**Mini camera quadcopter with a light band**

**Who and why**
- Beginners and children who fly indoors want a palm-sized drone that films, stays where it is left and shows which way it points.

**Targets**
- Volume: 200,000 a year.
- Size: within 150 x 150 mm with the rotors turning, and 50 mm high.
- Mass: at most 70 g ready to fly.
- Supply and endurance: 3.7 V nominal, about 13 W in hover, 0.09 h (5.4 minutes) of flight.
- Thrust: at least 1.5 times the weight at mid-charge.
- Video: live 720p to a phone, at least 15 frames a second.
- Forward view: can be set anywhere from level to at least 50 degrees down, and it stays there.
- Holds height and place hands-off.
- Light of changeable colour, visible from nose, tail and both sides.

**Use and abuse**
- Rooms at about 25 °C.
- 30 N on the top, from a hand or a hard landing.
- A fall from a 0.75 m table on to a hard floor, without damage.
- The battery is changed without tools and withstands a 30 N push.
- An emergency stop on the handset stops every rotor.

**Must fit**
- Our propeller guards: at each rotor, two holes of 1.7 mm, 4 mm apart and 3 mm deep.
- Our charger lead: two 1 mm pins, 3.4 mm long at 2 mm pitch, keyed.
- Our 2.4 GHz handset, and phones over Wi-Fi.

**Design reasoning**

**What the flight asks of each rotor**

I budget 65 g: 63 g for the pieces and about 2 g for leads and the boards' small parts. Each rotor then carries 16.3 g in hover and must reach 24.4 g at full throttle. A 30 N landing is about 47 times the weight. Shared by four feet, it puts 7.5 N on each. A 0.75 m fall brings 0.065 x 9.81 x 0.75 = 0.48 J, which will prove the hardest demand.

**Propellers beside the body**

Propellers above the roof could be larger, but a hand on the roof would then meet the blades. I put them beside the body, with their blades at 27.3 mm and the roof at 42.5 mm.

The rotors stand 80 mm apart across and 79 mm along, with 55 mm propellers. That makes 135 x 134 mm, and the tips pass the canopy with about 1.9 mm to spare. Filling the 150 mm square would allow about 63 mm propellers. For the same thrust they turn 24% slower but need 15% more torque. With a small motor's resistance the hover power stays near 2.75 W a rotor, and the arms grow longer for nothing.

**Motor against propeller**

I choose coreless 8 x 16 mm motors with 1 mm shafts, driving directly. A 20 mm can would reach down to 2.4 mm, below the outside of the pod's bottom at 2.8 mm.

I estimate 17 g of thrust for 0.85 mN·m at 20,000 rpm. At 19,600 rpm four propellers lift 4 x 17 x 0.98² = 65 g, enough to hover. At 25,400 rpm they lift 110 g and each needs 1.37 mN·m.

The motor gives 0.707 mN·m an ampere. At 3.85 V the back-EMF is 1.88 V. The rest drives 1.97 V / 0.95 ohm = 2.07 A, or 1.46 mN·m before friction. The ratio is 110/65 = 1.69. An 8.2 A limit on the four motors trims it to about 1.65.

Each can sits between five crush ribs, against the pod's roof, so thrust never relies on the ribs. A post 0.05 mm below the end cap takes blows on the shaft. Two propellers of each hand cancel the torque.

**Stacking the body**

From the bottom up come the downward camera and video board, the flight board, a deck, the battery and the power switch. A battery in the belly would take the downward camera's place. Above the deck, the cell's middle lies 2.3 mm above the blades' plane.

The flight board also carries the lights. Its back is at 20.3 mm, and 2 mm high side-firing LEDs on it shine straight into a band from 19.2 to 22.5 mm. Separate light strips would need their own wiring. Six LEDs serve each end and three each flank, 18 in all, behind milky polycarbonate.

**Arms made of two halves**

An arm open below would be simple to mould, but it twists easily and bares the motor's leads. I split each arm into a frame half and a lower half, joined by a screw near the pod and one at the root. Together they form a box about 8 mm wide, with 1.1 mm side walls. At each screw a 3 mm boss enters a 3.24 mm seat, and a beam under the deck ties each pair of roots.

A foot's 7.5 N acts 32 mm from the root screw, a moment of 240 N·mm. I estimate 19 MPa and 2.1 mm of sag, still to be tested.

**A camera that stays where a finger leaves it**

A fixed lens fails the brief, and a servo adds mass to do a finger's work. The camera head therefore turns on two trunnions in the chin, from level to 57 degrees down. A plain plastic friction fit would change with every 0.05 mm of moulding scatter. O-rings squeezed by about 0.4 mm hardly notice it. The ends of the chin's slot are the stops.

**A battery that plugs itself in**

A pack on a loose lead needs a hatch and careful fingers. This one slides in from the tail, between rails that close in on the plug, and a thumb latch holds it. The plug follows the charger's pins: two poles at 2 mm pitch, with a key.

The cell is a 400 mAh, 25C pouch, good for 10 A against a 9 A peak. Four motors at 2.75 W take 11 W in hover. Lights, radio, video and switching losses bring it to about 14 W. A flight of 0.09 h uses 1.26 Wh of the cell's 1.48 Wh.

**Control, leads and stop**

The flight board holds the controller, gyroscope, barometer and radio. The barometer gives height, and the downward camera gives place. Each motor has a low-side transistor whose gate is pulled low by a resistor, so a stop command or lost power shuts it off.

Motor leads rise beside the can and run inside the arm through three forks, to plugs rated 3 A. The switch's plug has three ways, so it fits no motor socket. The nose camera's ribbon has a loop for the tilt. The two wire aerials lie on opposite sides.

**Moulding 2.8 million plastic pieces a year**

Fourteen plastic pieces in each aircraft rule out printing, so all are injection moulded. Frame, lower shell and diffusers are PC, the canopy, camera housing and battery pack ABS and the propellers PP. PC fills 1.1 mm walls less easily than ABS, so the flow in frame and lower shell is to be checked before the tools are cut. Most ribs and bosses carry 0.6 to 1 degree of draft. Several of the edges where the mould's halves shut on each other lean about 3 degrees. The three boards are FR4 and the barometer's foam is die cut.

**Building and repairing it**

1. Push the motors into the frame from below and press their leads into the forks.
2. Fit the switch to the canopy, then screw on the canopy from under the deck.
3. Screw in the flight board and plug in the motors' and the switch's leads.
4. Drop in the diffusers.
5. Plug in the video lead and close the lower shell, already fitted with cameras and video board, with eight screws.
6. Press on the propellers, fix the guards and slide in the pack.

Those eight screws open the way to the motors, the video board and the flight board. The canopy's screw heads lie partly behind the flight board's edge, so that board comes out first.

**Check against the brief**

- Size: met without guards and soft feet, 135 x 134 x 42.5 mm; to be measured with them.
- Mass: 65 g estimated without guards and soft feet; to be weighed.
- Volume: the processes suit it; not costed.
- Endurance and hover power: 0.09 h by calculation, at 14 W in hover, which is 1 W above the brief's figure. The lights take 0.3 A x 4.0 V = 1.2 W at full white, so firmware must dim them to about a sixth in flight, or the buyer must be asked about 14 W; to be tested.
- Thrust: about 1.65 by calculation, less with warm windings; to be tested. At 70 g it is 1.65 x 65/70 = 1.53 while they are cold. If the warm figure falls below 1.5, the motor or propeller has to change.
- Video: 20 frames of 45 kB a second are 7 Mbit/s; to be tested. Both cameras share one bus, so firmware must take their frames in turn while the craft holds its place.
- Holding height and place: to be tested.
- Forward view: range met, 0 to 57 degrees; the hold is to be tested.
- Light: met on all four sides, though the ends of the flank lights will be dimmer than their middles. Whether a sixth of full white shows well enough in a bright room is to be tested.
- 30 N on top: to be tested.
- 30 N on the pack: up to about 28 MPa in the ribs behind its socket; the whole path is to be tested.
- Table fall: I expect a miss. The belly touches after 5.5 mm of sag, when the arms have taken ½ x (30/2.1) x 5.5² = 216 mJ, 45% of the fall. With the camera turned fully down, its housing touches about 0.9 mm sooner. At 5.5 mm of sag the arms' roots see 19 x 5.5/2.1 = 50 MPa. ABS would whiten there, at about 40 MPa, so frame and lower shell are PC, which yields near 60 MPa. Soft feet, at most 7.5 mm taller, must take the other 0.26 J, which is 66 mJ each at no more than 20 N. A foot that yields evenly would have to give 6.7 mm, so the feet's shape, hardness and fixing still have to be worked out and tried. The fall is then to be tested, on an edge and on the roof too, where the feet cannot help. PC can crack under lasting strain, so its screw bosses and crush ribs are to be checked.
- Emergency stop: to be tested with the firmware.
- Guards and charger: the charger's pins fit, with two 1.02 mm holes 3.7 mm deep at 2 mm pitch; the key has to be compared with the charger's drawing, which we need from the buyer. The guards' holes are met: 1.7 mm at the bottom, 4 mm apart and 3 mm deep. Draft widens their mouths to 1.8 mm, so the pegs' grip is still to be worked out. Without guards the propellers are open. They can cut a child, so every aircraft must leave the works with guards fixed at all four; whether a finger still reaches the blades is to be tested before release.
- Battery change without tools: met, with the thumb latch, which 3.4 N on its tab frees.
- Links to handset and phone: to be tested.

Three more points need watching. The crush ribs grip by about as much as mouldings scatter, so they are tuned on the tool. The boards may reach 75 to 80 °C by the end of a flight and need a thermocouple. So does the cell, 5.8 mm above the flight board, in a room at 25 °C: pouch cells usually bear 60 °C, and beyond that the deck needs vents. The latch's barb has a leaning face, so its hold against a hard pull needs a test.

Guards and soft feet add mass, and only 5 g are left for them, so mass, thrust, flight time and the energy of the fall have to be worked out again with them before release. That takes the guards' drawing and weight, which the buyer has to give. The model doesn't have the guards and the soft feet yet.

design.py (build123d, millimetres) builds the pieces and their assembly, and ends with product, the parts list, where each made piece names the folder of its shop programs. Part 1 of 2:

FILE: design.py
"""Mini camera quadcopter with a light band. The nose points to -y; the aircraft's left is +x."""
import functools
import math

from build123d import *


WALL = 1.1
RIB = 1.0
DRAFT = 1.0
RIB_DRAFT = 0.6
SHUT_OFF = 3.2  # the lean of a window's edge at which the mould's halves shut on each other
PLAY = 0.15  # between two mouldings, or round a bought part
TAPE = 0.05  # a glue line
INSIDE_R = 0.5  # in the corners between walls that bear a knock
GATE_POCKET = (2.8, 0.6)  # (wide, deep) in the rims of canopy and lower shell, at the tail: it sinks the gate's vestige

# Rotors: the side (x, y) of each, and its sense seen from above (1 is anticlockwise)
ROTOR_X, ROTOR_Y = 40, 39.5
ROTORS = {"front left": (1, -1, -1), "front right": (-1, -1, 1), "rear right": (-1, 1, -1), "rear left": (1, 1, 1)}
BLADE_ANGLE = 84.5  # from the arm

# Body: levels of (z, half width, nose, tail, length of the round ends)
BAND_LOW, BAND_TOP, DECK, TOP, BOTTOM = 19.2, 22.5, 25, 42.5, 5.5
BAND = (14.3, 37.6, 37.6, 16.5)
CANOPY = [(BAND_TOP, *BAND), (27, 14.2, 37.2, 37.5, 16.4), (31, 14.0, 36.5, 37.3, 16.2), (35, 13.5, 35.4, 36.9, 16), (39, 12.5, 33.5, 35.5, 16.2), (TOP, 9.1, 28, 29.8, 13.5)]
BELLY = [(BAND_LOW, *BAND), (16.4, 14.15, 37.45, 37.45, 16.4), (13.7, 13.8, 37.1, 37.1, 16.2), (11, 13.1, 36.5, 36.5, 16), (8.5, 12.1, 35.5, 35.5, 15.7),
         (6.6, 10.6, 33.6, 33.6, 14.8), (BOTTOM, 8.6, 31, 31, 13.5)]
SADDLE = [(22.4, BAND_LOW - 2), (22.3, 24.2), (21.2, DECK)]  # (y, z) of the frame's share of the flank
TAIL_SEAM = 30.8

# Wings: two arms and the curved flank between them. Stations run from the pod to the middle of the flank:
# (to the waist, to the far side, top, ceiling, bottom, floor)
WAIST_X, WAIST_R = 41.8, 25
WING_START, WING_STEPS = 4, 6
WING = [(5.2, 5.2, 22.3, 21.2, 6.7, 8.0), (4.9, 4.9, 22.3, 20.9, 7.3, 8.8), (4.5, 4.5, 22.3, 20.2, 9.9, 11.3), (4.2, 4.2, 22.4, 20.2, 12.4, 13.6),
        (4.0, 4.0, 22.5, 20.2, 14.2, 15.3), (4.0, 4.2, 22.8, 20.2, 15.5, 16.55), (4.2, 4.9, 23.3, 20.4, 16.3, 17.3), (4.2, 6.1, 23.9, 22, 16.6, 17.6),
        (4.2, 7.0, 24.4, 23.2, 16.7, 17.7), (4.2, 7.2, 24.6, 23.6, 16.7, 17.7), (4.2, 7.2, 24.7, 23.7, 16.7, 17.7), (4.2, 7.2, 24.7, 23.7, 16.7, 17.7),
        (4.2, 7.2, 24.7, 23.7, 16.7, 17.7)]
SHOULDER_W, SHOULDER_H, ROOT_BLEND, POD_BLEND = 2.2, 3, 0.6, 1
ARM_SEAM = [(-27, BAND_LOW), (-15, 15.3), (-3.5, 6.6)]  # (x from the rotor, z): the seam runs along the arm's lower edge
RECESS = [(-25.6, 2.15), (-18, 1.6), (-11.3, 1.9)]  # (x from the rotor, half width)
RECESS_FLOOR, RECESS_R = 21.2, 0.5
BEAM_T, BEAM_LOW = 1.7, 20.6  # a beam under the deck ties each pair of arm roots
LEAD_FORKS, LEAD_FORK_GAP = [(-8.3, 17.6), (-18, 17.8), (-24, 18.1)], 1.1  # (x from the rotor, tip) of the forks that grip a motor's two leads

# Pods
POD_LOW, POD_TOP = ARM_SEAM[-1][1], 23
POD_FLATS, POD_CORNER, POD_EDGE, POD_CROWN = 15, 6.8, 0.6, 0.6
POD_BOWL = [(POD_LOW, 0), (5.7, 0.7), (4.4, 2.5), (2.8, 5.4)]  # (z, inset)
BOWL_MITRES = [(0, 1), (0.7, 0.8), (0.9, 0.5), (1, 0.3)]  # (up, in) from each level to the inside, in walls
COLLAR_D, COLLAR_TOP, COLLAR_BORE = 5.2, 24.7, 3.2
POD_HOLE_D, POD_HOLE_R = 1.8, 5.55
SEAT_Z, SEAT_R, SEAT_SIDE = 20.8, 4.7, [(3, 1.4), (9, 7.3)]
GUARD_HOLE_D, GUARD_HOLE_AT, GUARD_HOLE_DEPTH = 1.7, (5.4, 2), 3
GUARD_DIMPLE = (7.2, 0.6, 0.4)  # (from the rotor, across, deep) in the seat, above the ribs
GUARD_RIBS = [(6.8, 3.2, 15.6), (7.15, 1.6, SEAT_Z)]  # (from the rotor, across, top)
FOOT_D = 3.2
BOWL_VENTS, BOWL_VENT_D, BOWL_VENT_R = 4, 1.7, 3.5  # outlets for the air that the roof's holes let in

# Motors: coreless 8 x 16 with a 1 mm shaft
MOTOR_D, MOTOR_L, MOTOR_Z = 8, 16, 22.4
SHAFT_D, SHAFT_E, NOSE_D, END_CAP = 1.0, 5, 3, 0.4
MOTOR_BORE = 8.05
CRUSH_RIBS, CRUSH_W, CRUSH_LOW = (0, 60, 120, -120, -60), 0.9, 12  # the ribs' angles; air passes between them, and the leads toward the arm
CRUSH_LANDS = [(7.96, 13, 15.5), (7.86, 20.4, MOTOR_Z)]  # (bore, from, to) of the two straight lands on each rib
LEAD_AT = (-1.4, 0.8)
BACKING_D, BACKING_PLAY = 1.8, 0.05  # a post backs the end cap, inside the circle of the leads

# Propellers: stations of (radius, chord, pitch angle, greatest thickness); the blades are as thin as PP fills
HUB_D, HUB_LOW, HUB_TOP = 4.2, 25.2, 31.1
HUB_BORE, HUB_GRIP, HUB_PILOT = 0.97, 1.8, 1.02  # the bore grips only the shaft's end: 30 N put it on or take it off
SPIGOT_D, SPIGOT_LOW, HUB_TAPER = 2.6, 23.4, 0.05
BLADE_Z, CAMBER = 27.3, 0.05
BLADE = [(0.9, 3.5, 22, 1.0), (4, 5.6, 18, 0.9), (8, 7.2, 15, 0.85), (12, 8.1, 14, 0.8), (16, 8.5, 13, 0.75), (19.5, 8.5, 12, 0.75), (22.5, 7.7, 11, 0.75),
         (24.7, 6.3, 11, 0.75), (26.2, 4.5, 10, 0.75), (27.1, 2.7, 10, 0.75), (27.5, 1.1, 10, 0.7)]
AEROFOIL, TRAILING_EDGE = [(-1, 0), (-0.8, 1), (0.1, 1), (0.75, 1), (1, 0.5)], 0.3  # (along the chord, share of the thickness over the trailing edge's)

# Screws: thread-forming
SCREW_D, SHELL_SCREW_L, BOARD_SCREW_L, CANOPY_SCREW_L, HEAD_D, HEAD_H = 1.4, 5, 4, 12, 2.7, 1.15
PILOT_D, PILOT_DEPTH, SHELL_PILOT, CLEAR_D, BOSS_D, WELL_D, TOWER_D = 1.1, 3.8, 4.4, 1.8, 3, 3.1, 5.15
SPIGOT_PLAY = 0.12  # each of an arm's two bosses enters its tower, so that the arm's halves bend as one box; the play takes up the scatter of two mouldings from arm to arm
ARM_SCREW_X, ARM_SCREW_Z, ARM_TOWER_TOP = -12.8, 14, 15
ROOT_SCREW, ROOT_SCREW_Z = (16.2, 18), 18.6
CANOPY_SCREW, CANOPY_BOSS_D, CANOPY_BORE = (11.8, 14), 3.4, 1.45  # a long screw lets a stepped pin core the boss nearly to the roof

# Canopy
VENT_X, VENT_Y, VENT_SIZE, VENT_PITCH, VENT_FLOOR = 10.45, 8, (1.6, 3.4), 5, 40
BUTTON_Y, BUTTON_SIZE, BUTTON_NECK, BUTTON_ROOT, BUTTON_GAP = 8.5, (6.1, 4.9), 3, 12.6, 0.45
BUTTON_POST, BUTTON_PLAY, BUTTON_SWING = (2.2, 1.1), 0.1, 2.4  # the tongue gives 4.7 N a mm and bears 0.5 mm
FORK_X, FORK_Y, FORK_GAP, FORK_TIP = -2, (-10, -24), 1.3, 37.5  # forks that keep the switch's lead out of the bay
SYMBOL_R, SYMBOL_W, SYMBOL_DEPTH = 1.5, 0.45, 0.12
GUIDE_X, GUIDE_L, GUIDES = 7.3, 8, [(-16, 0.15), (22, 0.3)]  # (y, play) of the ribs above the battery
CATCH_Y, CATCH_Z, CATCH_W = 28.6, 40.3, 8

# Lights: 18 side-firing LEDs round the edge of the flight board's back, 4.3 to 9 behind the band's face
WEB_T, WEB_INSET, WEB_LAP = 1.0, 1.25, 0.9
BAND_CREST, WINDOW_ANGLE, EAR_ANGLE, WINDOW_CORNER = 21.8, 32.5, 35, 0.8
BACK_STOP_ANGLE, BACK_STOP_LOW = 24, 21.4  # two lugs stand behind each side diffuser
LED, LED_EDGE = (1.7, 4, 2), 1.2  # (deep, wide, high), and from its face to the board's edge
END_LEDS, END_LED_STEP, SIDE_LEDS, SIDE_LED_PITCH = 6, 30, 3, 9.5

CELL, CELL_Y = (17, 45, 7), 8  # with its protection board; 0.5 is free all round it, and 0.9 above for swelling
CASE_WALL, CASE_W, CASE_FRONT, CASE_LOW, CASE_TOP = 0.9, 19.8, -23, DECK + PLAY, 34.9
CASE_SEAM = CASE_LOW + CASE_WALL
CAP_PIN, CAP_PIN_D, LOCATOR_H = (7.1, 33), 1.6, 1.5
GRIP_RIBS, GRIP_TOP = [(33, 21.2), (35.1, 17.6)], 33  # (y, across) of the ribs by which finger and thumb draw the pack
BAY_PLAY, RAIL_PLAY, RAIL_L, RAIL_H = 0.3, 0.1, 23, 1.8  # the rails close in toward the plug
RUNNER_X, RUNNER = 7.5, (1.2, 50)
LATCH_W, LATCH_GAP, BARB, LATCH_SWING = 6.4, 1, 0.7, 4.8  # 3.4 N on the tab free the barb, and 4.7 N reach the stop
LATCH_FOOT, LATCH_ROOT, LATCH_T, LATCH_TIP_T, LATCH_THROAT = 11.2, 14, 2.5, 1.2, 1  # the tongue tapers from its round root
LATCH_PAD, PAD_ENDS = (12.6, 0.7), (8.5, 10, 18)
BARB_PLAY, LATCH_STOP_Y, LATCH_STOP = 0.45, 34.3, (5, 1.2)
TAB_END, TAB_RIDGES, TAB_RIDGE_T = 35.4, [(32.4, 42), (34.5, 41.1)], 1  # (y, top) of the thumb tab's arched ridges
POWER_SIZE, POWER_FLANGE, POWER_PITCH, POWER_PIN = (6.4, 4.6, 4.4), 8.4, 2, (1, 3.4)  # two poles at 2.0 pitch
POWER_KEY, POWER_CORNER, POWER_FUNNEL = (1.6, 0.8, 2.4), 1.2, 0.4
POWER_AXIS = 1.7  # above the socket's underside
POWER_Z = CASE_SEAM + POWER_AXIS
CRADLE_T, CRADLE_TOP = 1.6, 29.5
WIRE_HOLE, WIRE_HOLE_AT = (3.6, 5), (-8, -26.3)

# Cameras: the nose camera's face leans with the chin, and its lens looks level at the upper stop
PIVOT_Y, PIVOT_Z, TILT, TILT_RANGE = -29, 12.1, 2, 55
BEZEL, BEZEL_FRONT, BEZEL_BACK, BEZEL_FACE, BEZEL_LEAN = (9.6, 5.9), 6.8, 1.1, 1.3, 10
BEZEL_DROP = 1.2  # from the pivot down to the lens's axis
TRUNNION_D, TRUNNION_X, JOURNAL_D = 2, 8.3, 2.2
RING_BORE, RING_CORD, RING_X, RING_POCKET = 1.8, 1.5, 7.45, (2, 4.2)  # O-rings, squeezed by a quarter, hold the tilt
SLOT_W, SLOT_TOP, SLOT_BACK = 10.3, 13.9, -27.6  # the slot's ends are the tilt's stops
CHEEK_X, CHEEK_TOP = 5.35, PIVOT_Z + 0.95
CAP_POST, BARREL_D = (3.2, 1.2), 4.3  # a post over a barrel round the pivot keeps the trunnions in their slots
MODULE, LENS_D, LENS_L, LENS_HOLE = (4.6, 3.6, 4.4), 3.4, 1.0, 3.6
BELLY_CAMERA_Y = 17
BELLY_VENT, BELLY_VENT_Y, BELLY_VENT_PITCH = (7, 1.2), -6, 3

# Boards and their 1.2 mm pitch plugs (Molex Pico-EZmate, 3 A a contact)
BOARD_T, BOARD_R, BOARD_HOLE_D = 0.8, 2, 1.6
FLIGHT, FLIGHT_Z, FLIGHT_SCREWS = (22, 68), 20.3, [(8.6, -ROOT_SCREW[1]), (-8.6, ROOT_SCREW[1])]
FLIGHT_SLOT = (4.8, 1.9)  # for the camera's post
VIDEO, VIDEO_Y, VIDEO_Z, VIDEO_SCREWS = (18, 30), -5.5, 10.2, [(-6.5, -7.5), (6.5, 7.5)]
REST_D = 1.6  # posts that carry a board's other two corners
SWITCH_BOARD, SWITCH_BOARD_Z, SWITCH_SCREW_X = (15, 8), 36.8, 5.3
SWITCH, SWITCH_Y, SWITCH_TRAVEL = (4.2, 3.2, 2.5), 6.7, 0.15
PITCH, SOCKET_L, SOCKET_H, SOCKET_DEPTH, SOCKET_FLOOR, PLUG_TOP = 1.2, 4.5, 1.4, 3.6, 0.3, 1.55
MOTOR_SOCKET = (10, 12.2)
# (ways, x and y of the end where the wires leave, the way that it faces)
SOCKETS = {**{name: (2, sx * MOTOR_SOCKET[0], sy * MOTOR_SOCKET[1], 90 - 90 * sx) for name, (sx, sy, _) in ROTORS.items()},
           "switch": (3, -8.5, -24.35, 180), "video": (4, 0, 26.5, -90)}  # the switch's plug has an empty third way, so that it fits no motor's socket
BATTERY_PADS = [(way * 1.75, CASE_FRONT - POWER_SIZE[1] / 2) for way in (1, -1)]
RADIO_AERIAL, WIFI_AERIAL = (-8.4, 4.7), (7.4, -16)
VIDEO_PADS, SWITCH_PADS = [(-7.5, 7.8 - 1.3 * k) for k in range(4)], [(way, SWITCH_Y - 2.5) for way in (-1, 1)]
BAROMETER, BARO_SIZE, BARO_FOAM, BARO_FOAM_R = (0, 8.3), (2, 2.5, 1), (4, 4, 2), 0.5

LOW = (Align.CENTER, Align.CENTER, Align.MIN)
HIGH = (Align.CENTER, Align.CENTER, Align.MAX)
CORNERS = [(sx, sy) for sx, sy, _ in ROTORS.values()]
ARMS = [Location((sx * ROTOR_X, sy * ROTOR_Y, 0), math.degrees(math.atan2(sy, sx))) for sx, sy in CORNERS]  # x points away from the body
FLANKS = [Location((WAIST_X, 0, 0), 180), Location((-WAIST_X, 0, 0))]  # x points from the waist's centre to the body
ENDS = [Location(), Location((0, 0, 0), 180)]  # nose, tail
LED_R, LED_END_Y = FLIGHT[0] / 2 - LED_EDGE, (FLIGHT[1] - FLIGHT[0]) / 2
# the LEDs' faces in the order of their chain, with x pointing outward: along the left flank, round the tail, along the right flank, round the nose
LEDS = [end * place * Pos(LED_R, 0, FLIGHT_Z) for end in ENDS
        for place in (*[Pos(0, (k - (SIDE_LEDS - 1) / 2) * SIDE_LED_PITCH) for k in range(SIDE_LEDS)],
                      *[Location((0, LED_END_Y, 0), (k - (END_LEDS - 1) / 2) * END_LED_STEP + 90) for k in range(END_LEDS)])]


def slope(degrees):
    return math.tan(math.radians(degrees))


def four(x, y):
    return [(sx * x, sy * y) for sx, sy in CORNERS]


def post(x, y, root, tip, d, draft=RIB_DRAFT):
    """A round boss or pin along z, d across at its tip and thicker toward its root."""
    length = abs(tip - root)
    return Solid.make_cone(d / 2 + length * slope(draft), d / 2, length, Plane((x, y, root), z_dir=(0, 0, tip - root))) if draft else Solid.make_cylinder(d / 2, length, Plane((x, y, root), z_dir=(0, 0, tip - root)))


def rib(x, y, root, tip, wide, long, draft=RIB_DRAFT):
    """A rib or block along z, wide x long at its tip and thicker toward its root."""
    grow = 2 * abs(tip - root) * slope(draft)
    with BuildPart() as block:
        for z, more in ((root, grow), (tip, 0)):
            with BuildSketch(Plane((x, y, z))):
                Rectangle(wide + more, long + more)
        loft(ruled=True)
    return block.part.solid()


def turned(profile, angle):
    """A profile of (radius, z) swept about z, by angle to each side of x."""
    with BuildPart() as ring:
        with BuildSketch(Plane.XZ.rotated((0, 0, -angle))):
            Polygon(*profile, align=None)
        revolve(axis=Axis.Z, revolution_arc=2 * angle)
    return ring.part


def round_ended(profile, angle):
    """The same, with the top corners of its ends rounded."""
    with BuildPart() as ring:
        add(turned(profile, angle))
        fillet(ring.edges().group_by(Axis.Z)[-1].filter_by(GeomType.LINE), WINDOW_CORNER)
    return ring.part


def plan(z, half, nose, tail, end, inset=0):
    """The body's outline at one level: straight flanks between two half ellipses."""
    ends = [Edge.make_ellipse(end - inset, half - inset, Plane((0, way * (reach - end), z), x_dir=(0, way, 0)), -90, 90) for way, reach in ((1, tail), (-1, nose))]
    return Wire([ends[0], Edge.make_line(ends[0] @ 1, ends[1] @ 0), ends[1], Edge.make_line(ends[1] @ 1, ends[0] @ 0)])


def band(*levels):
    """A straight-sided solid on the light band's outline, through levels of (z, inset)."""
    return Solid.make_loft([plan(z, *BAND, inset) for z, inset in levels], ruled=True)


def inward(levels, wall):
    """The levels of the surface that lies wall inside, running past the open rim."""
    if not wall:
        return [(*level, 0) for level in levels]
    way = math.copysign(1, levels[-1][0] - levels[0][0])
    leans = [math.atan2(a[1] - b[1], abs(b[0] - a[0])) for a, b in zip(levels, levels[1:])] + [math.pi / 2]
    rows = [(levels[0][0] - way / 2, *levels[0][1:], wall)]
    for level, before, after in zip(levels[1:], leans, leans[1:]):
        mitre, lean = wall / math.cos((after - before) / 2), (after + before) / 2
        rows.append((level[0] - way * mitre * math.sin(lean), *level[1:], mitre * math.cos(lean)))
    return rows


@functools.cache
def dome(wall=0):
    """The upper body: swelling walls, a bevelled shoulder and the flat top."""
    wires = [plan(*level) for level in inward(CANOPY, wall)]
    return Solid.make_loft(wires[:-1]).fuse(Solid.make_loft(wires[-2:], ruled=True))


@functools.cache
def belly(wall=0):
    return Solid.make_loft([plan(*level) for level in inward(BELLY, wall)])


def seam_height(x):
    """Height of the seam between frame and lower shell, at x along an arm."""
    arc = Edge.make_three_point_arc(*ARM_SEAM)
    return BAND_LOW if x < ARM_SEAM[0][0] else arc.arc_center.Y + math.sqrt(arc.radius ** 2 - (x - arc.arc_center.X) ** 2)


def channel(plane, near, far, rim, crown, corner):
    """Half of an arm's section: drafted sides from the rim, round shoulders and a flat crown."""
    way, high = math.copysign(1, crown - rim), abs(crown - rim)
    side = high - SHOULDER_H * corner / SHOULDER_W
    lean = slope(DRAFT)
    half = [(0, 0), (lean * side / 2, side / 2), (lean * side, side), (lean * high + corner / 5, high - (high - side) / 5), (lean * high + corner, high)]
    poles = [(-near + u, v) for u, v in half] + [((far - near) / 2, high)] + [(far - u, v) for u, v in half[::-1]]
    points = [plane.from_local_coords((u, rim + way * v, 0)) for u, v in poles]
    return Wire([Edge.make_bspline(points, [0, 0, 0, *range(9), 8, 8, 8], 3), Edge.make_line(points[-1], points[0])])


@functools.cache
def wings(way, wall=0):
    """Both wings, from pod to pod: the part above the seam (way 1) or below it (way -1), and a little past it."""
    bend = (WAIST_X - ROTOR_X + ROTOR_Y) / math.sqrt(2)
    reach = ROTOR_Y * math.sqrt(2) - bend
    sections = []
    for k in range(-2 * WING_STEPS, 2 * WING_STEPS + 1):
        near, far, top, ceiling, bottom, floor = WING[2 * WING_STEPS - abs(k)]
        angle = math.copysign(min(abs(k), WING_STEPS), k) * math.pi / 4 / WING_STEPS
        out = max(abs(k) - WING_STEPS, 0) * (reach - WING_START) / WING_STEPS
        across, along = Vector(-math.cos(angle), math.sin(angle)), Vector(math.sin(angle), math.cos(angle))
        plane = Plane(Vector(WAIST_X, 0) + across * bend + along * math.copysign(out, k), x_dir=across, z_dir=along)
        past = (1.5 if way > 0 else 3) + wall
        skin, room = (top, ceiling) if way > 0 else (bottom, floor)
        grow = past * slope(DRAFT) - wall
        sections.append(channel(plane, near + grow, far + grow, seam_height(out - reach) - way * past, skin + (room - skin) * wall / WALL, SHOULDER_W - 0.6 * wall))
    wing = Solid.make_loft(sections)
    return [wing, wing.rotate(Axis.Z, 180)]


@functools.cache
def above_seam(shift=0):
    """All that lies above the seam between frame and lower shell."""
    with BuildPart() as drop:
        with BuildSketch(Plane.XZ):
            with BuildLine():
                ThreePointArc(*ARM_SEAM)
                Polyline(ARM_SEAM[-1], (14, POD_LOW), (14, BAND_LOW), ARM_SEAM[0])
            make_face()
        extrude(amount=10, both=True)
        add(rib(-10, 0, BAND_LOW, POD_LOW, 45, 18, SHUT_OFF), mode=Mode.INTERSECT)  # the steps beside an arm lean
    with BuildPart() as space:
        with Locations((0, 0, BAND_LOW + shift)):
            Box(200, 200, 60, align=LOW)
        add([arm * Pos(0, 0, shift) * drop.part for arm in ARMS])
    return space.part


@functools.cache
def saddle(grow=0):
    """The stretch of the body between nose and tail bands, where the wings join."""
    with BuildPart() as stretch:
        with BuildSketch(Plane.YZ):
            Polygon(*[(y + grow, z) for y, z in SADDLE], *[(-y - grow, z) for y, z in SADDLE[::-1]], align=None)
        extrude(amount=20, both=True)
    return stretch.part


def pod_plan(z, inset):
    with BuildSketch(Plane.XY.offset(z)) as outline:
        RectangleRounded(POD_FLATS - 2 * inset, POD_FLATS - 2 * inset, POD_CORNER - inset, rotation=45)
    return outline.sketch


def guard_seat(grow=0):
    """Outline of the step on a pod's outer side."""
    with BuildSketch() as seat:
        Polygon(*[(x, -y - 1.4 * grow) for x, y in SEAT_SIDE], *[(x, y + 1.4 * grow) for x, y in SEAT_SIDE[::-1]], align=None)
        Circle(SEAT_R - grow, mode=Mode.SUBTRACT)
    return seat.sketch


def pod_wall(inset, top, past=0):
    with BuildPart() as wall:
        extrude(pod_plan(POD_LOW - inset - past, inset), amount=top - POD_LOW + inset + past)
        draft(wall.faces().sort_by(Axis.Z)[1:-1], Plane.XY.offset(POD_LOW), DRAFT if inset else RIB_DRAFT)
    return wall.part


@functools.cache
def pod():
    """A pod from outside, with its crown, collar, guard seat and ribs."""
    with BuildPart() as shell:
        add(pod_wall(0, POD_TOP))
        fillet(shell.edges().group_by(Axis.Z)[-1], POD_EDGE)
        with Locations((0, 0, POD_TOP)):
            Cone(POD_CORNER, COLLAR_D / 2 - 0.5, POD_CROWN, align=LOW)
        add(post(0, 0, POD_TOP, COLLAR_TOP, COLLAR_D))
        fillet(shell.edges().group_by(Axis.Z)[-1], 0.25)
        for x, across, top in GUARD_RIBS:
            add(post(x, 0, POD_LOW, top, across))
        extrude(Pos(0, 0, SEAT_Z) * guard_seat(), amount=3, dir=(0, 0, 1), taper=-1.5 * DRAFT, mode=Mode.SUBTRACT)
    return shell.part


@functools.cache
def pod_fittings():
    """The shelf under the guard seat, the ribs that grip the motor, and the arm's screw boss and lead forks."""
    with BuildPart() as inside:
        extrude(Pos(0, 0, SEAT_Z - GUARD_HOLE_DEPTH - RIB) * guard_seat(WALL), amount=POD_TOP - SEAT_Z + GUARD_HOLE_DEPTH + RIB - 0.5, dir=(0, 0, 1), taper=-DRAFT)
        add([Rot(0, 0, angle) * rib(POD_FLATS / 2 - 2, 0, POD_TOP - 0.5, CRUSH_LOW, 5, CRUSH_W) for angle in CRUSH_RIBS])
        add(pod_wall(WALL / 2, POD_TOP), mode=Mode.INTERSECT)
        extrude(Pos(0, 0, SEAT_Z) * guard_seat(), amount=3, dir=(0, 0, 1), taper=-1.5 * DRAFT, mode=Mode.SUBTRACT)
        add(post(ARM_SCREW_X, 0, BAND_LOW, ARM_SCREW_Z, BOSS_D, DRAFT))
        add([rib(x, way * (LEAD_FORK_GAP + RIB) / 2, RECESS_FLOOR + 0.1, tip, RIB, RIB) for x, tip in LEAD_FORKS for way in (1, -1)])
    return inside.part


@functools.cache
def pod_holes():
    """Three cooling holes in a pod's roof, and the way for the propeller's hub."""
    with BuildPart() as holes:
        with Locations((0, 0, POD_TOP - WALL - 0.2)), PolarLocations(POD_HOLE_R, 3, 90, 270):
            Cylinder(POD_HOLE_D / 2, 3, align=LOW)
        with Locations((0, 0, MOTOR_Z)):
            Cylinder(COLLAR_BORE / 2, 3, align=LOW)
    return holes.part


def motor_bore():
    """The can's room: drafted along the shelf and the roof, and stepped on the crush ribs, which have a lead-in."""
    with BuildPart() as bore:
        add(post(0, 0, CRUSH_LOW, MOTOR_Z, MOTOR_BORE, DRAFT))
        add([Rot(0, 0, angle) * rib(MOTOR_BORE / 2, 0, POD_TOP - 0.5, CRUSH_LOW, 1, CRUSH_W) for angle in CRUSH_RIBS], mode=Mode.SUBTRACT)
        with BuildSketch(Plane.XZ):
            Polygon((0, CRUSH_LOW), (MOTOR_BORE / 2 + 0.3, CRUSH_LOW), *[(d / 2, z) for d, *ends in CRUSH_LANDS for z in ends], (0, MOTOR_Z), align=None)
        revolve(axis=Axis.Z)
    return bore.part


@functools.cache
def arm_cuts():
    """The recess in an arm's top, the guard's peg holes, the motor's bore and the screw's pilot hole."""
    with BuildPart() as cuts:
        with BuildSketch(Plane.XY.offset(RECESS_FLOOR)) as recess:
            with BuildLine():
                sides = [ThreePointArc(*[(x, way * y) for x, y in RECESS]) for way in (1, -1)]
                Line(sides[0] @ 0, sides[1] @ 0)
                Line(sides[0] @ 1, sides[1] @ 1)
            make_face()
            fillet(recess.vertices(), RECESS_R + 0.2)
        extrude(amount=3, dir=(0, 0, 1), taper=-6)
        fillet(cuts.edges().group_by(Axis.Z)[0], RECESS_R)
        add([post(GUARD_HOLE_AT[0], way * GUARD_HOLE_AT[1], SEAT_Z, SEAT_Z - GUARD_HOLE_DEPTH, GUARD_HOLE_D, DRAFT) for way in (1, -1)])
        add(post(GUARD_DIMPLE[0], 0, SEAT_Z, SEAT_Z - GUARD_DIMPLE[2], GUARD_DIMPLE[1]))
        add(motor_bore())
        add(pilot(ARM_SCREW_X, 0, ARM_SCREW_Z, 1, RECESS_FLOOR - RIB - ARM_SCREW_Z))
    return cuts.part


def pilot(x, y, mouth, way, depth=PILOT_DEPTH):
    """A drafted hole for a thread-forming screw, PILOT_D across halfway along its thread."""
    return post(x, y, mouth, mouth + way * depth, PILOT_D + (PILOT_DEPTH - 2 * depth) * slope(DRAFT), DRAFT)


@functools.cache
def side_window():
    """The notch in a flank that takes a side diffuser and its ears; round corners keep the arm's root from cracking."""
    low, front, back = BAND_LOW - 1, WAIST_R + WEB_INSET - PLAY, WAIST_R + WEB_INSET + WEB_T + PLAY
    lean = (BAND_TOP - low) * slope(DRAFT)
    with BuildPart() as notch:
        add(round_ended([(WAIST_R - 1, low), (WAIST_R + 1.5, low), (WAIST_R + 1.5, BAND_TOP), (WAIST_R - 1, BAND_TOP)], WINDOW_ANGLE))
        add(round_ended([(front - lean, low), (back + lean, low), (back, BAND_TOP), (front, BAND_TOP)], EAR_ANGLE))
    return notch.part


def wire_hole():
    with BuildPart() as hole:
        with BuildSketch(Plane((*WIRE_HOLE_AT, DECK - WALL))):
            RectangleRounded(*WIRE_HOLE, 0.8)
        extrude(amount=WALL)
    return hole.part


def bay_rail():
    """A rail beside the pack, which closes in toward the plug."""
    side = CASE_W / 2
    face = [(side + RAIL_PLAY, -RAIL_L / 2), (side + RAIL_PLAY, 0), (side + BAY_PLAY + 0.2, RAIL_L / 2)]
    with BuildPart() as rail:
        with BuildSketch(Plane.XY.offset(DECK)):
            Polygon(*[(x + RIB, y) for x, y in face], *face[::-1], align=None)
        extrude(amount=RAIL_H, taper=RIB_DRAFT)
    return rail.part


def plug_window():
    """The way through the deck for the flight board's battery plug and its pins."""
    front, back = CASE_FRONT - POWER_SIZE[1] - PLAY / 2, CASE_FRONT + POWER_PIN[1] + PLAY
    return rib(0, (front + back) / 2, CRADLE_TOP, DECK - WALL, POWER_SIZE[0] + PLAY, back - front)


def camera_seat():
    """A cheek with the slot for a trunnion, and beside it the round-bottomed pocket that squeezes the trunnion's O-ring."""
    outer = RING_X + RING_POCKET[0] / 2 + RIB
    with BuildPart() as seat:
        add(rib((CHEEK_X + outer) / 2, PIVOT_Y, BOTTOM, CHEEK_TOP, outer - CHEEK_X, RING_POCKET[1] + 2 * RIB))
        add(rib(RING_X, PIVOT_Y, CHEEK_TOP, PIVOT_Z + 0.4, *RING_POCKET, 20), mode=Mode.SUBTRACT)
        for start, long, wide in ((0, RING_X, JOURNAL_D), (RING_X - RING_POCKET[0] / 2, *RING_POCKET)):
            with BuildSketch(Plane.YZ.offset(start)), Locations((PIVOT_Y, PIVOT_Z + 1)):
                SlotCenterToCenter(2, wide, rotation=90)
            extrude(amount=long, mode=Mode.SUBTRACT)
    return seat.part


def blended_wings():
    """The flanks and the wings, blended into each other and into the pods' walls."""
    with BuildPart() as between:
        Box(2 * (BAND[0] + 0.25), 2 * ROTOR_Y, 2 * TOP)
        add(saddle(), mode=Mode.SUBTRACT)
    with BuildPart() as skin:
        add(band((BAND_LOW - 4, -0.1), (DECK + 4, 0.1)))
        add(wings(1))
        fillet(skin.edges(Select.NEW).filter_by(lambda edge: (edge @ 0.5).Z > BAND_LOW), ROOT_BLEND)
        add([arm * pod_wall(0, DECK + 1, 5) for arm in ARMS])
        fillet(skin.edges(Select.NEW).filter_by(lambda edge: (edge @ 0.5).Z > ARM_SCREW_Z - 2), POD_BLEND)
        add(between.part, mode=Mode.SUBTRACT)
        for spare in (post(0, 0, POD_TOP - POD_EDGE, TOP, POD_FLATS + 5, 0), rib(POD_FLATS / 2, 0, 0, TOP, POD_FLATS, POD_FLATS + 5, 0)):  # of a pod, only the side toward the arm stays
            add([arm * spare for arm in ARMS], mode=Mode.SUBTRACT)
    return skin.part


def root_tie():
    """The beam that ties the front arms' roots, with the boss for a screw of the flight board."""
    x, y = ROOT_SCREW
    with BuildPart() as tie:
        with BuildSketch(Plane.XY.offset(BEAM_LOW)) as outline:
            with Locations((0, -y)):
                Rectangle(2 * x, BEAM_T)
            with Locations(FLIGHT_SCREWS[0]):
                Circle(BOSS_D / 2 + (BEAM_LOW - FLIGHT_Z) * slope(DRAFT))
            fillet(outline.vertices().filter_by(lambda corner: abs(corner.X) < x - 1), INSIDE_R + 0.3)
        extrude(amount=DECK - BEAM_LOW, dir=(0, 0, 1), taper=-DRAFT)
    return tie.part


def frame_hollows():
    """The rooms under the deck and in the wings, rounded where the beams and the screws' bosses stand in them."""
    ties = [end * root_tie() for end in ENDS]
    with BuildPart() as middle:
        add(band((BAND_LOW - 4, WALL - 0.05), (DECK - WALL, WALL + 0.05)))
        add(ties, mode=Mode.SUBTRACT)
        fillet(middle.edges().group_by(Axis.Z)[-1].filter_by(lambda edge: abs((edge @ 0.5).X) < BAND[0] - 1.5 * WALL and abs((edge @ 0.5).Y) < ROOT_SCREW[1] + BOSS_D), INSIDE_R)
    with BuildPart() as wing:
        add(wings(1, WALL)[0])
        add([post(x, y, DECK, ROOT_SCREW_Z, BOSS_D, DRAFT) for x, y in four(*ROOT_SCREW)] + [arm * post(ARM_SCREW_X, 0, DECK, ARM_SCREW_Z, BOSS_D, DRAFT) for arm in ARMS], mode=Mode.SUBTRACT)
        fillet(wing.edges(Select.NEW).filter_by(GeomType.BSPLINE), INSIDE_R)
        add(ties, mode=Mode.SUBTRACT)
    return [middle.part, wing.part, wing.part.rotate(Axis.Z, 180)]


@functools.cache
def make_frame():
    under = DECK - WALL
    with BuildPart() as frame:
        # skin: the flanks, the wings and the pods, hollowed from below
        add(blended_wings())
        add([arm * pod() for arm in ARMS])
        for room in frame_hollows():
            add(room, mode=Mode.SUBTRACT)
        add([arm * pod_wall(WALL, POD_TOP - WALL) for arm in ARMS], mode=Mode.SUBTRACT)
        add(above_seam(), mode=Mode.INTERSECT)
        add([flank * side_window() for flank in FLANKS], mode=Mode.SUBTRACT)
        lug = rib(WAIST_R + WEB_INSET + WEB_T + PLAY + RIB / 2, 0, under, BACK_STOP_LOW, RIB, RIB)
        add([flank * Rot(0, 0, way * BACK_STOP_ANGLE) * lug for flank in FLANKS for way in (1, -1)])
        # pods and arms
        add([arm * pod_fittings() for arm in ARMS])
        add([arm * arm_cuts() for arm in ARMS], mode=Mode.SUBTRACT)
        add([arm * pod_holes() for arm in ARMS], mode=Mode.SUBTRACT)
        # the deck, which is the battery bay's floor
        add(band((under, WEB_INSET + 0.1), (DECK, WEB_INSET + 0.15)))
        add([bay_rail(), bay_rail().mirror(Plane.YZ)])
        add([rib(way * RUNNER_X, CASE_FRONT + 2 + RUNNER[1] / 2, DECK, CASE_LOW, *RUNNER, 45) for way in (1, -1)])
        # cradle that places the bay's plug and stops the pack
        add(rib(0, CASE_FRONT - PLAY - (POWER_SIZE[1] + WALL) / 2, DECK, CRADLE_TOP, POWER_SIZE[0] + 2 * CRADLE_T, POWER_SIZE[1] + WALL))
        add([plug_window(), wire_hole()], mode=Mode.SUBTRACT)
        # bosses for the arms' roots and the flight board, and the post that keeps the camera in its seat
        add([post(x, y, BAND_LOW, ROOT_SCREW_Z, BOSS_D, DRAFT) for x, y in four(*ROOT_SCREW)])
        add([post(way * x, y, BEAM_LOW, FLIGHT_Z, BOSS_D if way > 0 else REST_D, DRAFT) for x, y in FLIGHT_SCREWS for way in (1, -1)])
        add(rib(0, PIVOT_Y, under, PIVOT_Z + BARREL_D / 2 + PLAY, *CAP_POST))
        add([pilot(x, y, ROOT_SCREW_Z, 1, SHELL_PILOT) for x, y in four(*ROOT_SCREW)] + [pilot(x, y, FLIGHT_Z, 1) for x, y in FLIGHT_SCREWS], mode=Mode.SUBTRACT)
        add([post(x, y, under, DECK, CLEAR_D, 0) for x, y in four(*CANOPY_SCREW)], mode=Mode.SUBTRACT)
    return frame.part


@functools.cache
def pod_bowl(wall=0):
    """The bottom of a pod, and the strip of its wall that lies under the arm."""
    levels = [(z + wall * rise, inset + wall * step) for (z, inset), (rise, step) in zip(POD_BOWL, BOWL_MITRES)]
    with BuildPart() as bowl:
        loft([pod_plan(z, inset) for z, inset in levels], ruled=True)
        loft([pod_plan(POD_LOW, wall), pod_plan(POD_LOW + 6 + wall, wall - 0.1)], ruled=True)
        if not wall:
            with Locations((0, 0, FOOT_D / 2)):
                Sphere(FOOT_D / 2, arc_size2=0, align=None)
                Cone(FOOT_D / 2, FOOT_D / 2 + 0.15, POD_BOWL[-1][0] - FOOT_D / 2, align=LOW)
    return bowl.part


@functools.cache
def bowl_fittings():
    """The post that backs a motor's end cap, and two lugs that centre the bowl in its pod."""
    with BuildPart() as fittings:
        add(post(0, 0, POD_BOWL[-1][0] + 0.8, MOTOR_Z - MOTOR_L + END_CAP - BACKING_PLAY, BACKING_D, 2 * DRAFT))
        with PolarLocations(POD_FLATS / 2 - WALL - PLAY - RIB / 2, 2, -45, 180):
            add(rib(0, 0, POD_LOW - 0.9, POD_LOW + 1.5, RIB, 1.4))
    return fittings.part


@functools.cache
def bowl_vents():
    with BuildPart() as vents:
        with Locations((0, 0, POD_BOWL[-1][0])), PolarLocations(BOWL_VENT_R, BOWL_VENTS, 45):
            Cylinder(BOWL_VENT_D / 2, POD_LOW - POD_BOWL[-1][0] - 0.8, align=LOW)
    return [arm * vent for arm in ARMS for vent in vents.solids()]


@functools.cache
def chin_slot():
    """The arched slot in which the camera tilts."""
    with BuildPart() as slot:
        with BuildSketch(Plane.XZ.offset(-SLOT_BACK)) as arch:
            Polygon((-SLOT_W / 2 - 0.15, 0), (SLOT_W / 2 + 0.15, 0), (SLOT_W / 2 - 0.05, SLOT_TOP), (-SLOT_W / 2 + 0.05, SLOT_TOP), align=None)
            fillet(arch.vertices().group_by(Axis.Y)[-1], BEZEL[1] / 2)
        extrude(amount=14, dir=(0, -1, 0))
    return slot.part


@functools.cache
def belly_holes():
    """The lower camera's window and the video board's vents."""
    with BuildPart() as holes:
        with BuildSketch(Plane.XY.offset(BOTTOM - 0.5)):
            with Locations((0, BELLY_CAMERA_Y)):
                Circle(LENS_HOLE / 2)
            with Locations((0, BELLY_VENT_Y)), GridLocations(0, BELLY_VENT_PITCH, 1, 5):
                SlotOverall(*BELLY_VENT)
        extrude(amount=WALL + 0.5)
    return holes.part


def screw_well(x, y, top):
    """The well for a screw's head and the hole for its shank, under a boss that ends at top."""
    return post(x, y, 0, top - WALL, WELL_D).fuse(post(x, y, top - WALL, top, CLEAR_D, 0))


@functools.cache
def screw_wells():
    return [screw_well(x, y, ROOT_SCREW_Z) for x, y in four(*ROOT_SCREW)] + [arm * screw_well(ARM_SCREW_X, 0, ARM_SCREW_Z) for arm in ARMS]


def gate_pocket(rim, way):
    """The pocket at the tail in a shell's rim, sunk upward (way 1) or downward (way -1)."""
    return rib(0, BAND[2] - WALL, rim - way * PLAY, rim + way * GATE_POCKET[1], GATE_POCKET[0], 2 * WALL, 3 * SHUT_OFF)


def spigot_seat(x, y, floor, top):
    """The recess in a tower's top that takes a boss of the frame, with its lead-in."""
    return post(x, y, top, floor, BOSS_D + 2 * SPIGOT_PLAY, DRAFT).fuse(post(x, y, top, top - 0.3, BOSS_D, 40))


@functools.cache
def make_lower_shell():
    floor = BOTTOM + WALL
    video = [(x, VIDEO_Y + y) for x, y in VIDEO_SCREWS]
    with BuildPart() as fittings:
        add([post(way * x, y, BOTTOM, VIDEO_Z, BOSS_D if way > 0 else REST_D) for x, y in video for way in (1, -1)])
        add([camera_seat(), camera_seat().mirror(Plane.YZ)])
        add(rib(0, BELLY_CAMERA_Y, BOTTOM, floor + 2.5, MODULE[0] + 2 * WALL, MODULE[1] + 2 * WALL))
        with Locations((0, BELLY_CAMERA_Y, floor)):
            Box(MODULE[0] + PLAY, MODULE[1] + PLAY, 4, align=LOW, mode=Mode.SUBTRACT)
        add(belly(WALL / 2), mode=Mode.INTERSECT)
    with BuildPart() as tower:
        add(ARMS[0] * post(ARM_SCREW_X, 0, POD_LOW, ARM_TOWER_TOP, TOWER_D - 0.1))
        add(wings(-1, WALL / 2)[0], mode=Mode.INTERSECT)
    with BuildPart() as shell:
        add(belly())
        add(wings(-1))
        add([arm * pod_bowl() for arm in ARMS])
        add(belly(WALL), mode=Mode.SUBTRACT)
        add(wings(-1, WALL), mode=Mode.SUBTRACT)
        add([arm * pod_bowl(WALL) for arm in ARMS], mode=Mode.SUBTRACT)
        add(above_seam(), mode=Mode.SUBTRACT)
        add(fittings.part)
        add([arm * ARMS[0].inverse() * tower.part for arm in ARMS])
        add([post(x, y, ROOT_SCREW_Z - WALL - 0.3, BAND_LOW, TOWER_D - 0.1) for x, y in four(*ROOT_SCREW)])
        add([spigot_seat(x, y, ROOT_SCREW_Z, BAND_LOW) for x, y in four(*ROOT_SCREW)] + [arm * spigot_seat(ARM_SCREW_X, 0, ARM_SCREW_Z, ARM_TOWER_TOP) for arm in ARMS], mode=Mode.SUBTRACT)
        add([arm * bowl_fittings() for arm in ARMS])
        add([chin_slot(), belly_holes(), *bowl_vents(), gate_pocket(BAND_LOW, -1)], mode=Mode.SUBTRACT)
        add(screw_wells() + [pilot(x, y, VIDEO_Z, -1) for x, y in video], mode=Mode.SUBTRACT)
    return shell.part


@functools.cache
def button_slot():
    """The gap round the power button's tongue."""
    outlines = []
    for grow in (2 * BUTTON_GAP, 0):
        with BuildSketch(Plane.XY.offset(TOP - WALL)) as tongue:
            with Locations((0, BUTTON_Y)):
                RectangleRounded(BUTTON_SIZE[0] + grow, BUTTON_SIZE[1] + grow, 0.2 + grow / 2)
                Rectangle(BUTTON_NECK + grow, BUTTON_ROOT - BUTTON_Y, align=(Align.CENTER, Align.MIN))
        outlines.append(tongue.sketch)
    with BuildPart() as slot:
        extrude(outlines[0], amount=WALL)
        extrude(outlines[1], amount=WALL, mode=Mode.SUBTRACT)
    return slot.part


def tail_cut(lean, gap=0, low=DECK):
    """All that lies behind the seam between canopy and battery cap."""
    with BuildPart() as tail:
        with BuildSketch(Plane.YZ):
            Polygon((TAIL_SEAM + gap, low), (45, low), (45, TOP + 2), (TAIL_SEAM + gap + (TOP + 2 - low) * slope(lean), TOP + 2), align=None)
        extrude(amount=16, both=True)
    return tail.part


def bay_mouth():
    """The way for the pack through the canopy's tail, behind the cap; its sides lean, and guide the case at its shoulders."""
    return rib(0, TAIL_SEAM, DECK, CASE_TOP - 0.4, CASE_W + PLAY, 6, SHUT_OFF)


@functools.cache
def make_canopy():
    roof, thread = TOP - WALL, DECK + CANOPY_SCREW_L - SHELL_SCREW_L
    with BuildPart() as fittings:
        add([post(x, y, TOP, DECK, CANOPY_BOSS_D) for x, y in four(*CANOPY_SCREW)])
        add([post(way * SWITCH_SCREW_X, SWITCH_Y, TOP, SWITCH_BOARD_Z + BOARD_T, BOSS_D) for way in (1, -1)])
        add([rib(way * GUIDE_X, y, TOP, CASE_TOP + play, RIB, GUIDE_L) for way in (1, -1) for y, play in GUIDES])
        add(rib(0, CATCH_Y + 1.5, TOP, CATCH_Z, CATCH_W, 3))
        add([rib(FORK_X + way * (FORK_GAP + RIB) / 2, y, TOP, FORK_TIP, RIB, 2, 1.5 * DRAFT) for way in (1, -1) for y in FORK_Y])
        add([rib(way * (VENT_X + 0.5), VENT_Y, TOP, VENT_FLOOR - RIB, VENT_SIZE[0] + 1 + 2 * RIB, 2 * VENT_PITCH + VENT_SIZE[1] + 2 * RIB) for way in (1, -1)])
        add(dome(WALL / 2), mode=Mode.INTERSECT)
    with BuildPart() as canopy:
        add(dome())
        add(dome(WALL), mode=Mode.SUBTRACT)
        add(saddle(PLAY), mode=Mode.SUBTRACT)
        add(fittings.part)
        add(tail_cut(-RIB_DRAFT), mode=Mode.SUBTRACT)
        add([bay_mouth(), gate_pocket(BAND_TOP, 1)], mode=Mode.SUBTRACT)
        with BuildSketch(Plane((0, VENT_Y, VENT_FLOOR))):
            with GridLocations(2 * VENT_X, VENT_PITCH, 2, 3):
                Rectangle(*VENT_SIZE)
        extrude(amount=3, taper=-2, mode=Mode.SUBTRACT)
        # power button: a tongue with its symbol, and a post that reaches the switch
        add(button_slot(), mode=Mode.SUBTRACT)
        with BuildSketch(Plane((0, BUTTON_Y, TOP))):
            Circle(SYMBOL_R + SYMBOL_W / 2)
            Circle(SYMBOL_R - SYMBOL_W / 2, mode=Mode.SUBTRACT)
            with Locations((0, -SYMBOL_R)):
                Rectangle(3.5 * SYMBOL_W, 2 * SYMBOL_W, mode=Mode.SUBTRACT)
            with Locations((0, -0.6 * SYMBOL_R)):
                SlotOverall(1.4 * SYMBOL_R, SYMBOL_W, rotation=90)
        extrude(amount=-SYMBOL_DEPTH, mode=Mode.SUBTRACT)
        add(rib(0, SWITCH_Y, roof, SWITCH_BOARD_Z + BOARD_T + SWITCH[2] + BUTTON_PLAY, *BUTTON_POST))
        add([post(x, y, DECK, thread, CANOPY_BORE) for x, y in four(*CANOPY_SCREW)] + [pilot(x, y, thread, 1, SHELL_PILOT) for x, y in four(*CANOPY_SCREW)], mode=Mode.SUBTRACT)
        add([pilot(way * SWITCH_SCREW_X, SWITCH_Y, SWITCH_BOARD_Z + BOARD_T, 1) for way in (1, -1)], mode=Mode.SUBTRACT)
    return canopy.part


@functools.cache
def make_end_diffuser():
    with BuildPart() as diffuser:
        add(band((BAND_LOW, 0.35), (BAND_LOW + 0.6, 0.05), (BAND_CREST, -0.05), (BAND_TOP - PLAY, 0.2)))
        add(band((BAND_LOW - WEB_LAP, WEB_INSET), (BAND_TOP + WEB_LAP, WEB_INSET)))  # laps behind both shells
        add(band((BAND_LOW - 2, WEB_INSET + WEB_T), (BAND_CREST, WEB_INSET + WEB_T + 0.05), (BAND_TOP + 2, WEB_INSET + WEB_T)), mode=Mode.SUBTRACT)
        split(bisect_by=Plane.XZ)
        add(saddle(PLAY), mode=Mode.SUBTRACT)
    return diffuser.part

@functools.cache
def make_side_diffuser():
    web, top = WAIST_R + WEB_INSET, BAND_TOP - PLAY
    with BuildPart() as diffuser:
        add(round_ended([(WAIST_R, BAND_LOW), (web, BAND_LOW), (web, top), (WAIST_R + 0.4, top), (WAIST_R + 0.1, BAND_LOW + 1.8)], WINDOW_ANGLE - 0.3))
        add(round_ended([(web, BAND_LOW), (web + WEB_T, BAND_LOW), (web + WEB_T, top), (web, top)], EAR_ANGLE - 0.3))  # ears behind the wall
    return diffuser.part


def airfoil(radius, chord, pitch, thick):
    """A blade's cambered section: a round nose toward +y, running out to a thin trailing edge."""
    plane = Plane((radius, 0, BLADE_Z), x_dir=(0, math.cos(math.radians(pitch)), math.sin(math.radians(pitch))), z_dir=(1, 0, 0))
    half = [(u, (TRAILING_EDGE + share * (thick - TRAILING_EDGE)) / 2) for u, share in AEROFOIL]
    poles = [(-1, 0), *half, *[(u, -v) for u, v in half[::-1]], (-1, 0)]
    points = [plane.from_local_coords((u * chord / 2, CAMBER * chord * (0.6 - u * u) + v)) for u, v in poles]
    return Wire([Edge.make_bspline(points, [0, 0, 0, *range(10), 9, 9, 9], 3)])


@functools.cache
def make_propeller_ccw():
    end = MOTOR_Z + SHAFT_E
    with BuildPart() as propeller:
        with BuildSketch(Plane.YZ):
            with BuildLine():
                Polyline((HUB_D / 2 - HUB_TAPER, HUB_TOP - HUB_D / 2), (HUB_D / 2, BLADE_Z), (HUB_D / 2 - HUB_TAPER, HUB_LOW), (SPIGOT_D / 2, HUB_LOW), (SPIGOT_D / 2 - HUB_TAPER, SPIGOT_LOW),
                         (HUB_PILOT / 2 + 0.2, SPIGOT_LOW), (HUB_PILOT / 2, SPIGOT_LOW + 0.3), (HUB_PILOT / 2, end - HUB_GRIP - 0.2), (HUB_BORE / 2, end - HUB_GRIP), (HUB_BORE / 2, end), (0, end), (0, HUB_TOP))
                TangentArc((0, HUB_TOP), (HUB_D / 2 - HUB_TAPER, HUB_TOP - HUB_D / 2), tangent=(1, 0))
            make_face()
        revolve(axis=Axis.Z)
        blade = Solid.make_loft([airfoil(*station) for station in BLADE])
        add([blade, blade.rotate(Axis.Z, 180)])
    return propeller.part


@functools.cache
def make_propeller_cw():
    with BuildPart() as propeller:  # the other hand, whose torque cancels that of its neighbours
        add(make_propeller_ccw())
        mirror(about=Plane.XZ, mode=Mode.REPLACE)
    return propeller.part


@functools.cache
def make_camera_bezel():
    """The camera's housing, about its pivot, looking along +z."""
    face = Plane((0, -BEZEL_DROP, BEZEL_FRONT)).rotated((BEZEL_LEAN, 0, 0))
    with BuildPart() as bezel:
        with BuildSketch(Plane((0, -BEZEL_DROP, 0))):
            SlotOverall(BEZEL[0] + 0.15, BEZEL[1] + 0.15)
        outline = bezel.pending_faces[0]
        extrude(amount=BEZEL_FRONT + 1, taper=RIB_DRAFT)
        split(bisect_by=face, keep=Keep.BOTTOM)
        fillet(bezel.faces().sort_by(Axis.Z)[-1].edges(), 0.2)
        extrude(outline, amount=-BEZEL_BACK, taper=DRAFT)
        Cylinder(TRUNNION_D / 2, 2 * TRUNNION_X, rotation=(0, 90, 0))
        chamfer(bezel.edges().group_by(Axis.X)[0] + bezel.edges().group_by(Axis.X)[-1], 0.2)
        with BuildSketch(Plane.YZ):
            Circle(BARREL_D / 2)
            split(bisect_by=Plane.YZ.offset(MODULE[1] / 2 - BEZEL_DROP + 0.3))
        extrude(amount=CAP_POST[0] / 2, both=True)
        with BuildSketch(face):
            SlotOverall(BEZEL[0] - 1.1, BEZEL[1] - 1.1)
        extrude(amount=0.2, dir=(0, 0, -1), mode=Mode.SUBTRACT)
        with BuildSketch(Plane((0, -BEZEL_DROP, BEZEL_FRONT - BEZEL_FACE))):  # the module's pocket
            SlotOverall(BEZEL[0] - 2 * WALL, MODULE[1] + PLAY)
        extrude(amount=-(BEZEL_FRONT + BEZEL_BACK - BEZEL_FACE), taper=-RIB_DRAFT, mode=Mode.SUBTRACT)
        with Locations((0, -BEZEL_DROP, 0)):
            Cylinder(LENS_HOLE / 2, BEZEL_FRONT + 1, align=LOW, mode=Mode.SUBTRACT)
    return bezel.part


LATCH_TOP, PAD_TOP, CAP_FRONT = CATCH_Z - 0.1, CASE_TOP + LATCH_PAD[1], TAIL_SEAM + BAY_PLAY


@functools.cache
def under_latch():
    """The gap between the tongue and the case's roof, which opens toward the tail."""
    with BuildPart() as gap:
        with BuildSketch(Plane.YZ) as side:
            Polygon((LATCH_ROOT, PAD_TOP), (PAD_ENDS[2], PAD_TOP), (CAP_FRONT, CASE_TOP), (60, CASE_TOP - 0.3), (60, LATCH_TOP - LATCH_TIP_T + 0.3), (TAB_END, LATCH_TOP - LATCH_TIP_T),
                    (LATCH_ROOT, LATCH_TOP - LATCH_T), align=None)
            fillet(side.vertices().group_by(Axis.X)[0], LATCH_THROAT)
        extrude(amount=LATCH_W / 2, both=True)
    return gap.part


@functools.cache
def latch_opening():
    """The notch in the cap, above the roof, in which the thumb tab moves; its sides lean."""
    return rib(0, CAP_FRONT + 4, TOP + 1, CASE_TOP, LATCH_W + 2 * LATCH_GAP, 8, SHUT_OFF)


@functools.cache
def pack(wall=0):
    """The battery pack from outside, or the two rooms in it: a flat case, and the cap that completes the tail. The cap's front wall shuts the cell in."""
    with BuildPart() as cap:
        add(dome(wall))
        add(tail_cut(RIB_DRAFT, BAY_PLAY + wall, CASE_LOW - wall), mode=Mode.INTERSECT)
        if wall:
            fillet(cap.faces().sort_by(Axis.Y)[0].edges().filter_by(GeomType.LINE, reverse=True), INSIDE_R)
    with BuildPart() as case:
        length = CAP_FRONT + 1.45 - CASE_FRONT - wall
        with BuildSketch(Plane((0, CASE_FRONT + wall + length / 2, CASE_LOW - wall))):
            RectangleRounded(CASE_W - 2 * wall, length, 1.9 - wall)
        extrude(amount=CASE_TOP - CASE_LOW, taper=RIB_DRAFT)
        fillet(case.edges().group_by(Axis.Z)[-1], 1.55 - wall)
        if wall:
            split(bisect_by=Plane((0, CAP_FRONT, CASE_LOW), z_dir=(0, -1, -slope(RIB_DRAFT))))
            fillet(case.faces().sort_by(Axis.Y)[-1].edges().sort_by(Axis.Z)[1:], INSIDE_R)
        else:
            with BuildSketch(Plane.XY.offset(CASE_LOW)):
                for y, across in GRIP_RIBS:
                    with Locations((0, y)):
                        SlotOverall(across, RIB + 0.1)
            extrude(amount=GRIP_TOP - CASE_LOW, taper=RIB_DRAFT)
        add(cap.part)
    return case.part


def power_section(grow=0):
    """The pack socket's section, about its poles: two bevelled corners let it into its notch, and into a charger's plug, one way up only."""
    with BuildSketch() as section:
        with Locations((0, -POWER_AXIS)):
            Rectangle(POWER_SIZE[0] + grow, POWER_SIZE[2] + grow, align=(Align.CENTER, Align.MIN))
        chamfer(section.vertices().group_by(Axis.Y)[-1], POWER_CORNER)
    return section.sketch


def socket_notch():
    with BuildPart() as notch:
        extrude(Plane((0, CASE_FRONT + 1.5, POWER_Z), x_dir=(1, 0, 0), z_dir=(0, -1, 0)) * power_section(PLAY), amount=2)
    return notch.part


@functools.cache
def make_battery_case():
    barb = CATCH_Y - BARB_PLAY
    with BuildPart() as latch:
        with BuildSketch(Plane.YZ) as side:
            Polygon((LATCH_FOOT, CASE_TOP), (TAB_END, CASE_TOP), (TAB_END, LATCH_TOP), (LATCH_FOOT + 0.2, LATCH_TOP), align=None)
            fillet(side.vertices().sort_by_distance((LATCH_FOOT, LATCH_TOP, 0))[0], LATCH_THROAT + LATCH_T)
            Polygon((barb - 3, LATCH_TOP), (barb, LATCH_TOP), (barb - 0.3, CATCH_Z + BARB), (barb - 1, CATCH_Z + BARB), align=None)
        extrude(amount=LATCH_W / 2, both=True)
        add(under_latch(), mode=Mode.SUBTRACT)
        fillet(latch.edges().filter_by(Axis.Z).group_by(Axis.Y)[-1], 0.4)
        for y, top in TAB_RIDGES:
            with BuildSketch(Plane.XZ.offset(-y)):
                with BuildLine():
                    arch = ThreePointArc((0.2 - LATCH_W / 2, LATCH_TOP), (0, top), (LATCH_W / 2 - 0.2, LATCH_TOP))
                    Line(arch @ 1, arch @ 0)
                make_face()
            extrude(amount=TAB_RIDGE_T / 2, both=True)
    with BuildPart() as case:
        add(pack())
        add(pack(CASE_WALL), mode=Mode.SUBTRACT)
        split(bisect_by=Plane.XY.offset(CASE_SEAM))
        add([latch_opening(), socket_notch()], mode=Mode.SUBTRACT)
        with BuildSketch(Plane.YZ):  # a pad spreads the tongue's moment over the roof
            Polygon((PAD_ENDS[0], CASE_TOP), (CAP_FRONT, CASE_TOP), (PAD_ENDS[2], PAD_TOP), (PAD_ENDS[1], PAD_TOP), align=None)
        extrude(amount=LATCH_PAD[0] / 2, both=True)
        add(latch.part)
        add(under_latch(), mode=Mode.SUBTRACT)
    return case.part


@functools.cache
def make_battery_base():
    top, reach = CASE_SEAM + LOCATOR_H, LATCH_STOP_Y + LATCH_STOP[1] / 2 - LATCH_ROOT
    stop = LATCH_TOP - LATCH_T + reach * ((LATCH_T - LATCH_TIP_T) / (TAB_END - LATCH_ROOT) - slope(LATCH_SWING))
    with BuildPart() as base:
        add(pack())
        split(bisect_by=Plane.XY.offset(CASE_SEAM), keep=Keep.BOTTOM)
        # ribs and pins that place the case at both ends for welding, and ribs behind the socket's flange
        inner = CASE_W / 2 - CASE_WALL - PLAY
        add([rib(way * (inner - RIB / 2), CASE_FRONT + CASE_WALL + 3.6, CASE_SEAM, top, RIB, 6) for way in (1, -1)])
        add([post(way * CAP_PIN[0], CAP_PIN[1], CASE_SEAM, top, CAP_PIN_D, 4) for way in (1, -1)])
        add([rib(way * (POWER_SIZE[0] / 2 + PLAY + 0.6), CASE_FRONT + CASE_WALL + PLAY + WALL + TAPE + 1.3, CASE_SEAM, CASE_SEAM + 2.5, 1.2, 2.6) for way in (1, -1)])
        # a post under the thumb tab ends the latch's swing
        add([rib(0, LATCH_STOP_Y, CASE_SEAM, stop, *LATCH_STOP), rib(0, LATCH_STOP_Y - 1, CASE_SEAM, stop - 1.5, RIB, 1.8)])
    return base.part


def board(size, holes):
    with BuildPart() as plate:
        with BuildSketch():
            RectangleRounded(*size, BOARD_R)
            with Locations(*holes):
                Circle(BOARD_HOLE_D / 2, mode=Mode.SUBTRACT)
        extrude(amount=BOARD_T)
    return plate.part


def make_flight_board():
    """Its round ends follow the light band. It hangs parts down, so its own x is the aircraft's -x."""
    with BuildPart() as plate:
        with BuildSketch():
            SlotOverall(FLIGHT[1], FLIGHT[0], rotation=90)
            with Locations(*[(-x, y) for x, y in FLIGHT_SCREWS]):
                Circle(BOARD_HOLE_D / 2, mode=Mode.SUBTRACT)
            with Locations((0, PIVOT_Y)):
                SlotOverall(*FLIGHT_SLOT, mode=Mode.SUBTRACT)
        extrude(amount=BOARD_T)
    return plate.part


def make_video_board():
    return board(VIDEO, VIDEO_SCREWS)


def make_switch_board():
    return board(SWITCH_BOARD, [(way * SWITCH_SCREW_X, 0) for way in (1, -1)])


def make_tilt_ring():
    with BuildPart() as ring:
        Torus((RING_BORE + RING_CORD) / 2, RING_CORD / 2)
    return ring.part


def make_barometer():
    with BuildPart() as sensor:
        Box(*BARO_SIZE, align=LOW)
        with Locations((0.4, 0.6, BARO_SIZE[2])):
            Hole(0.2, 0.3)
    return sensor.part


def make_barometer_foam():
    """Open-cell foam that keeps the propellers' gusts from the sensor; a dot of glue beside the vent holds it."""
    with BuildPart() as foam:
        with BuildSketch():
            RectangleRounded(*BARO_FOAM[:2], BARO_FOAM_R)
        extrude(amount=BARO_FOAM[2])
    return foam.part
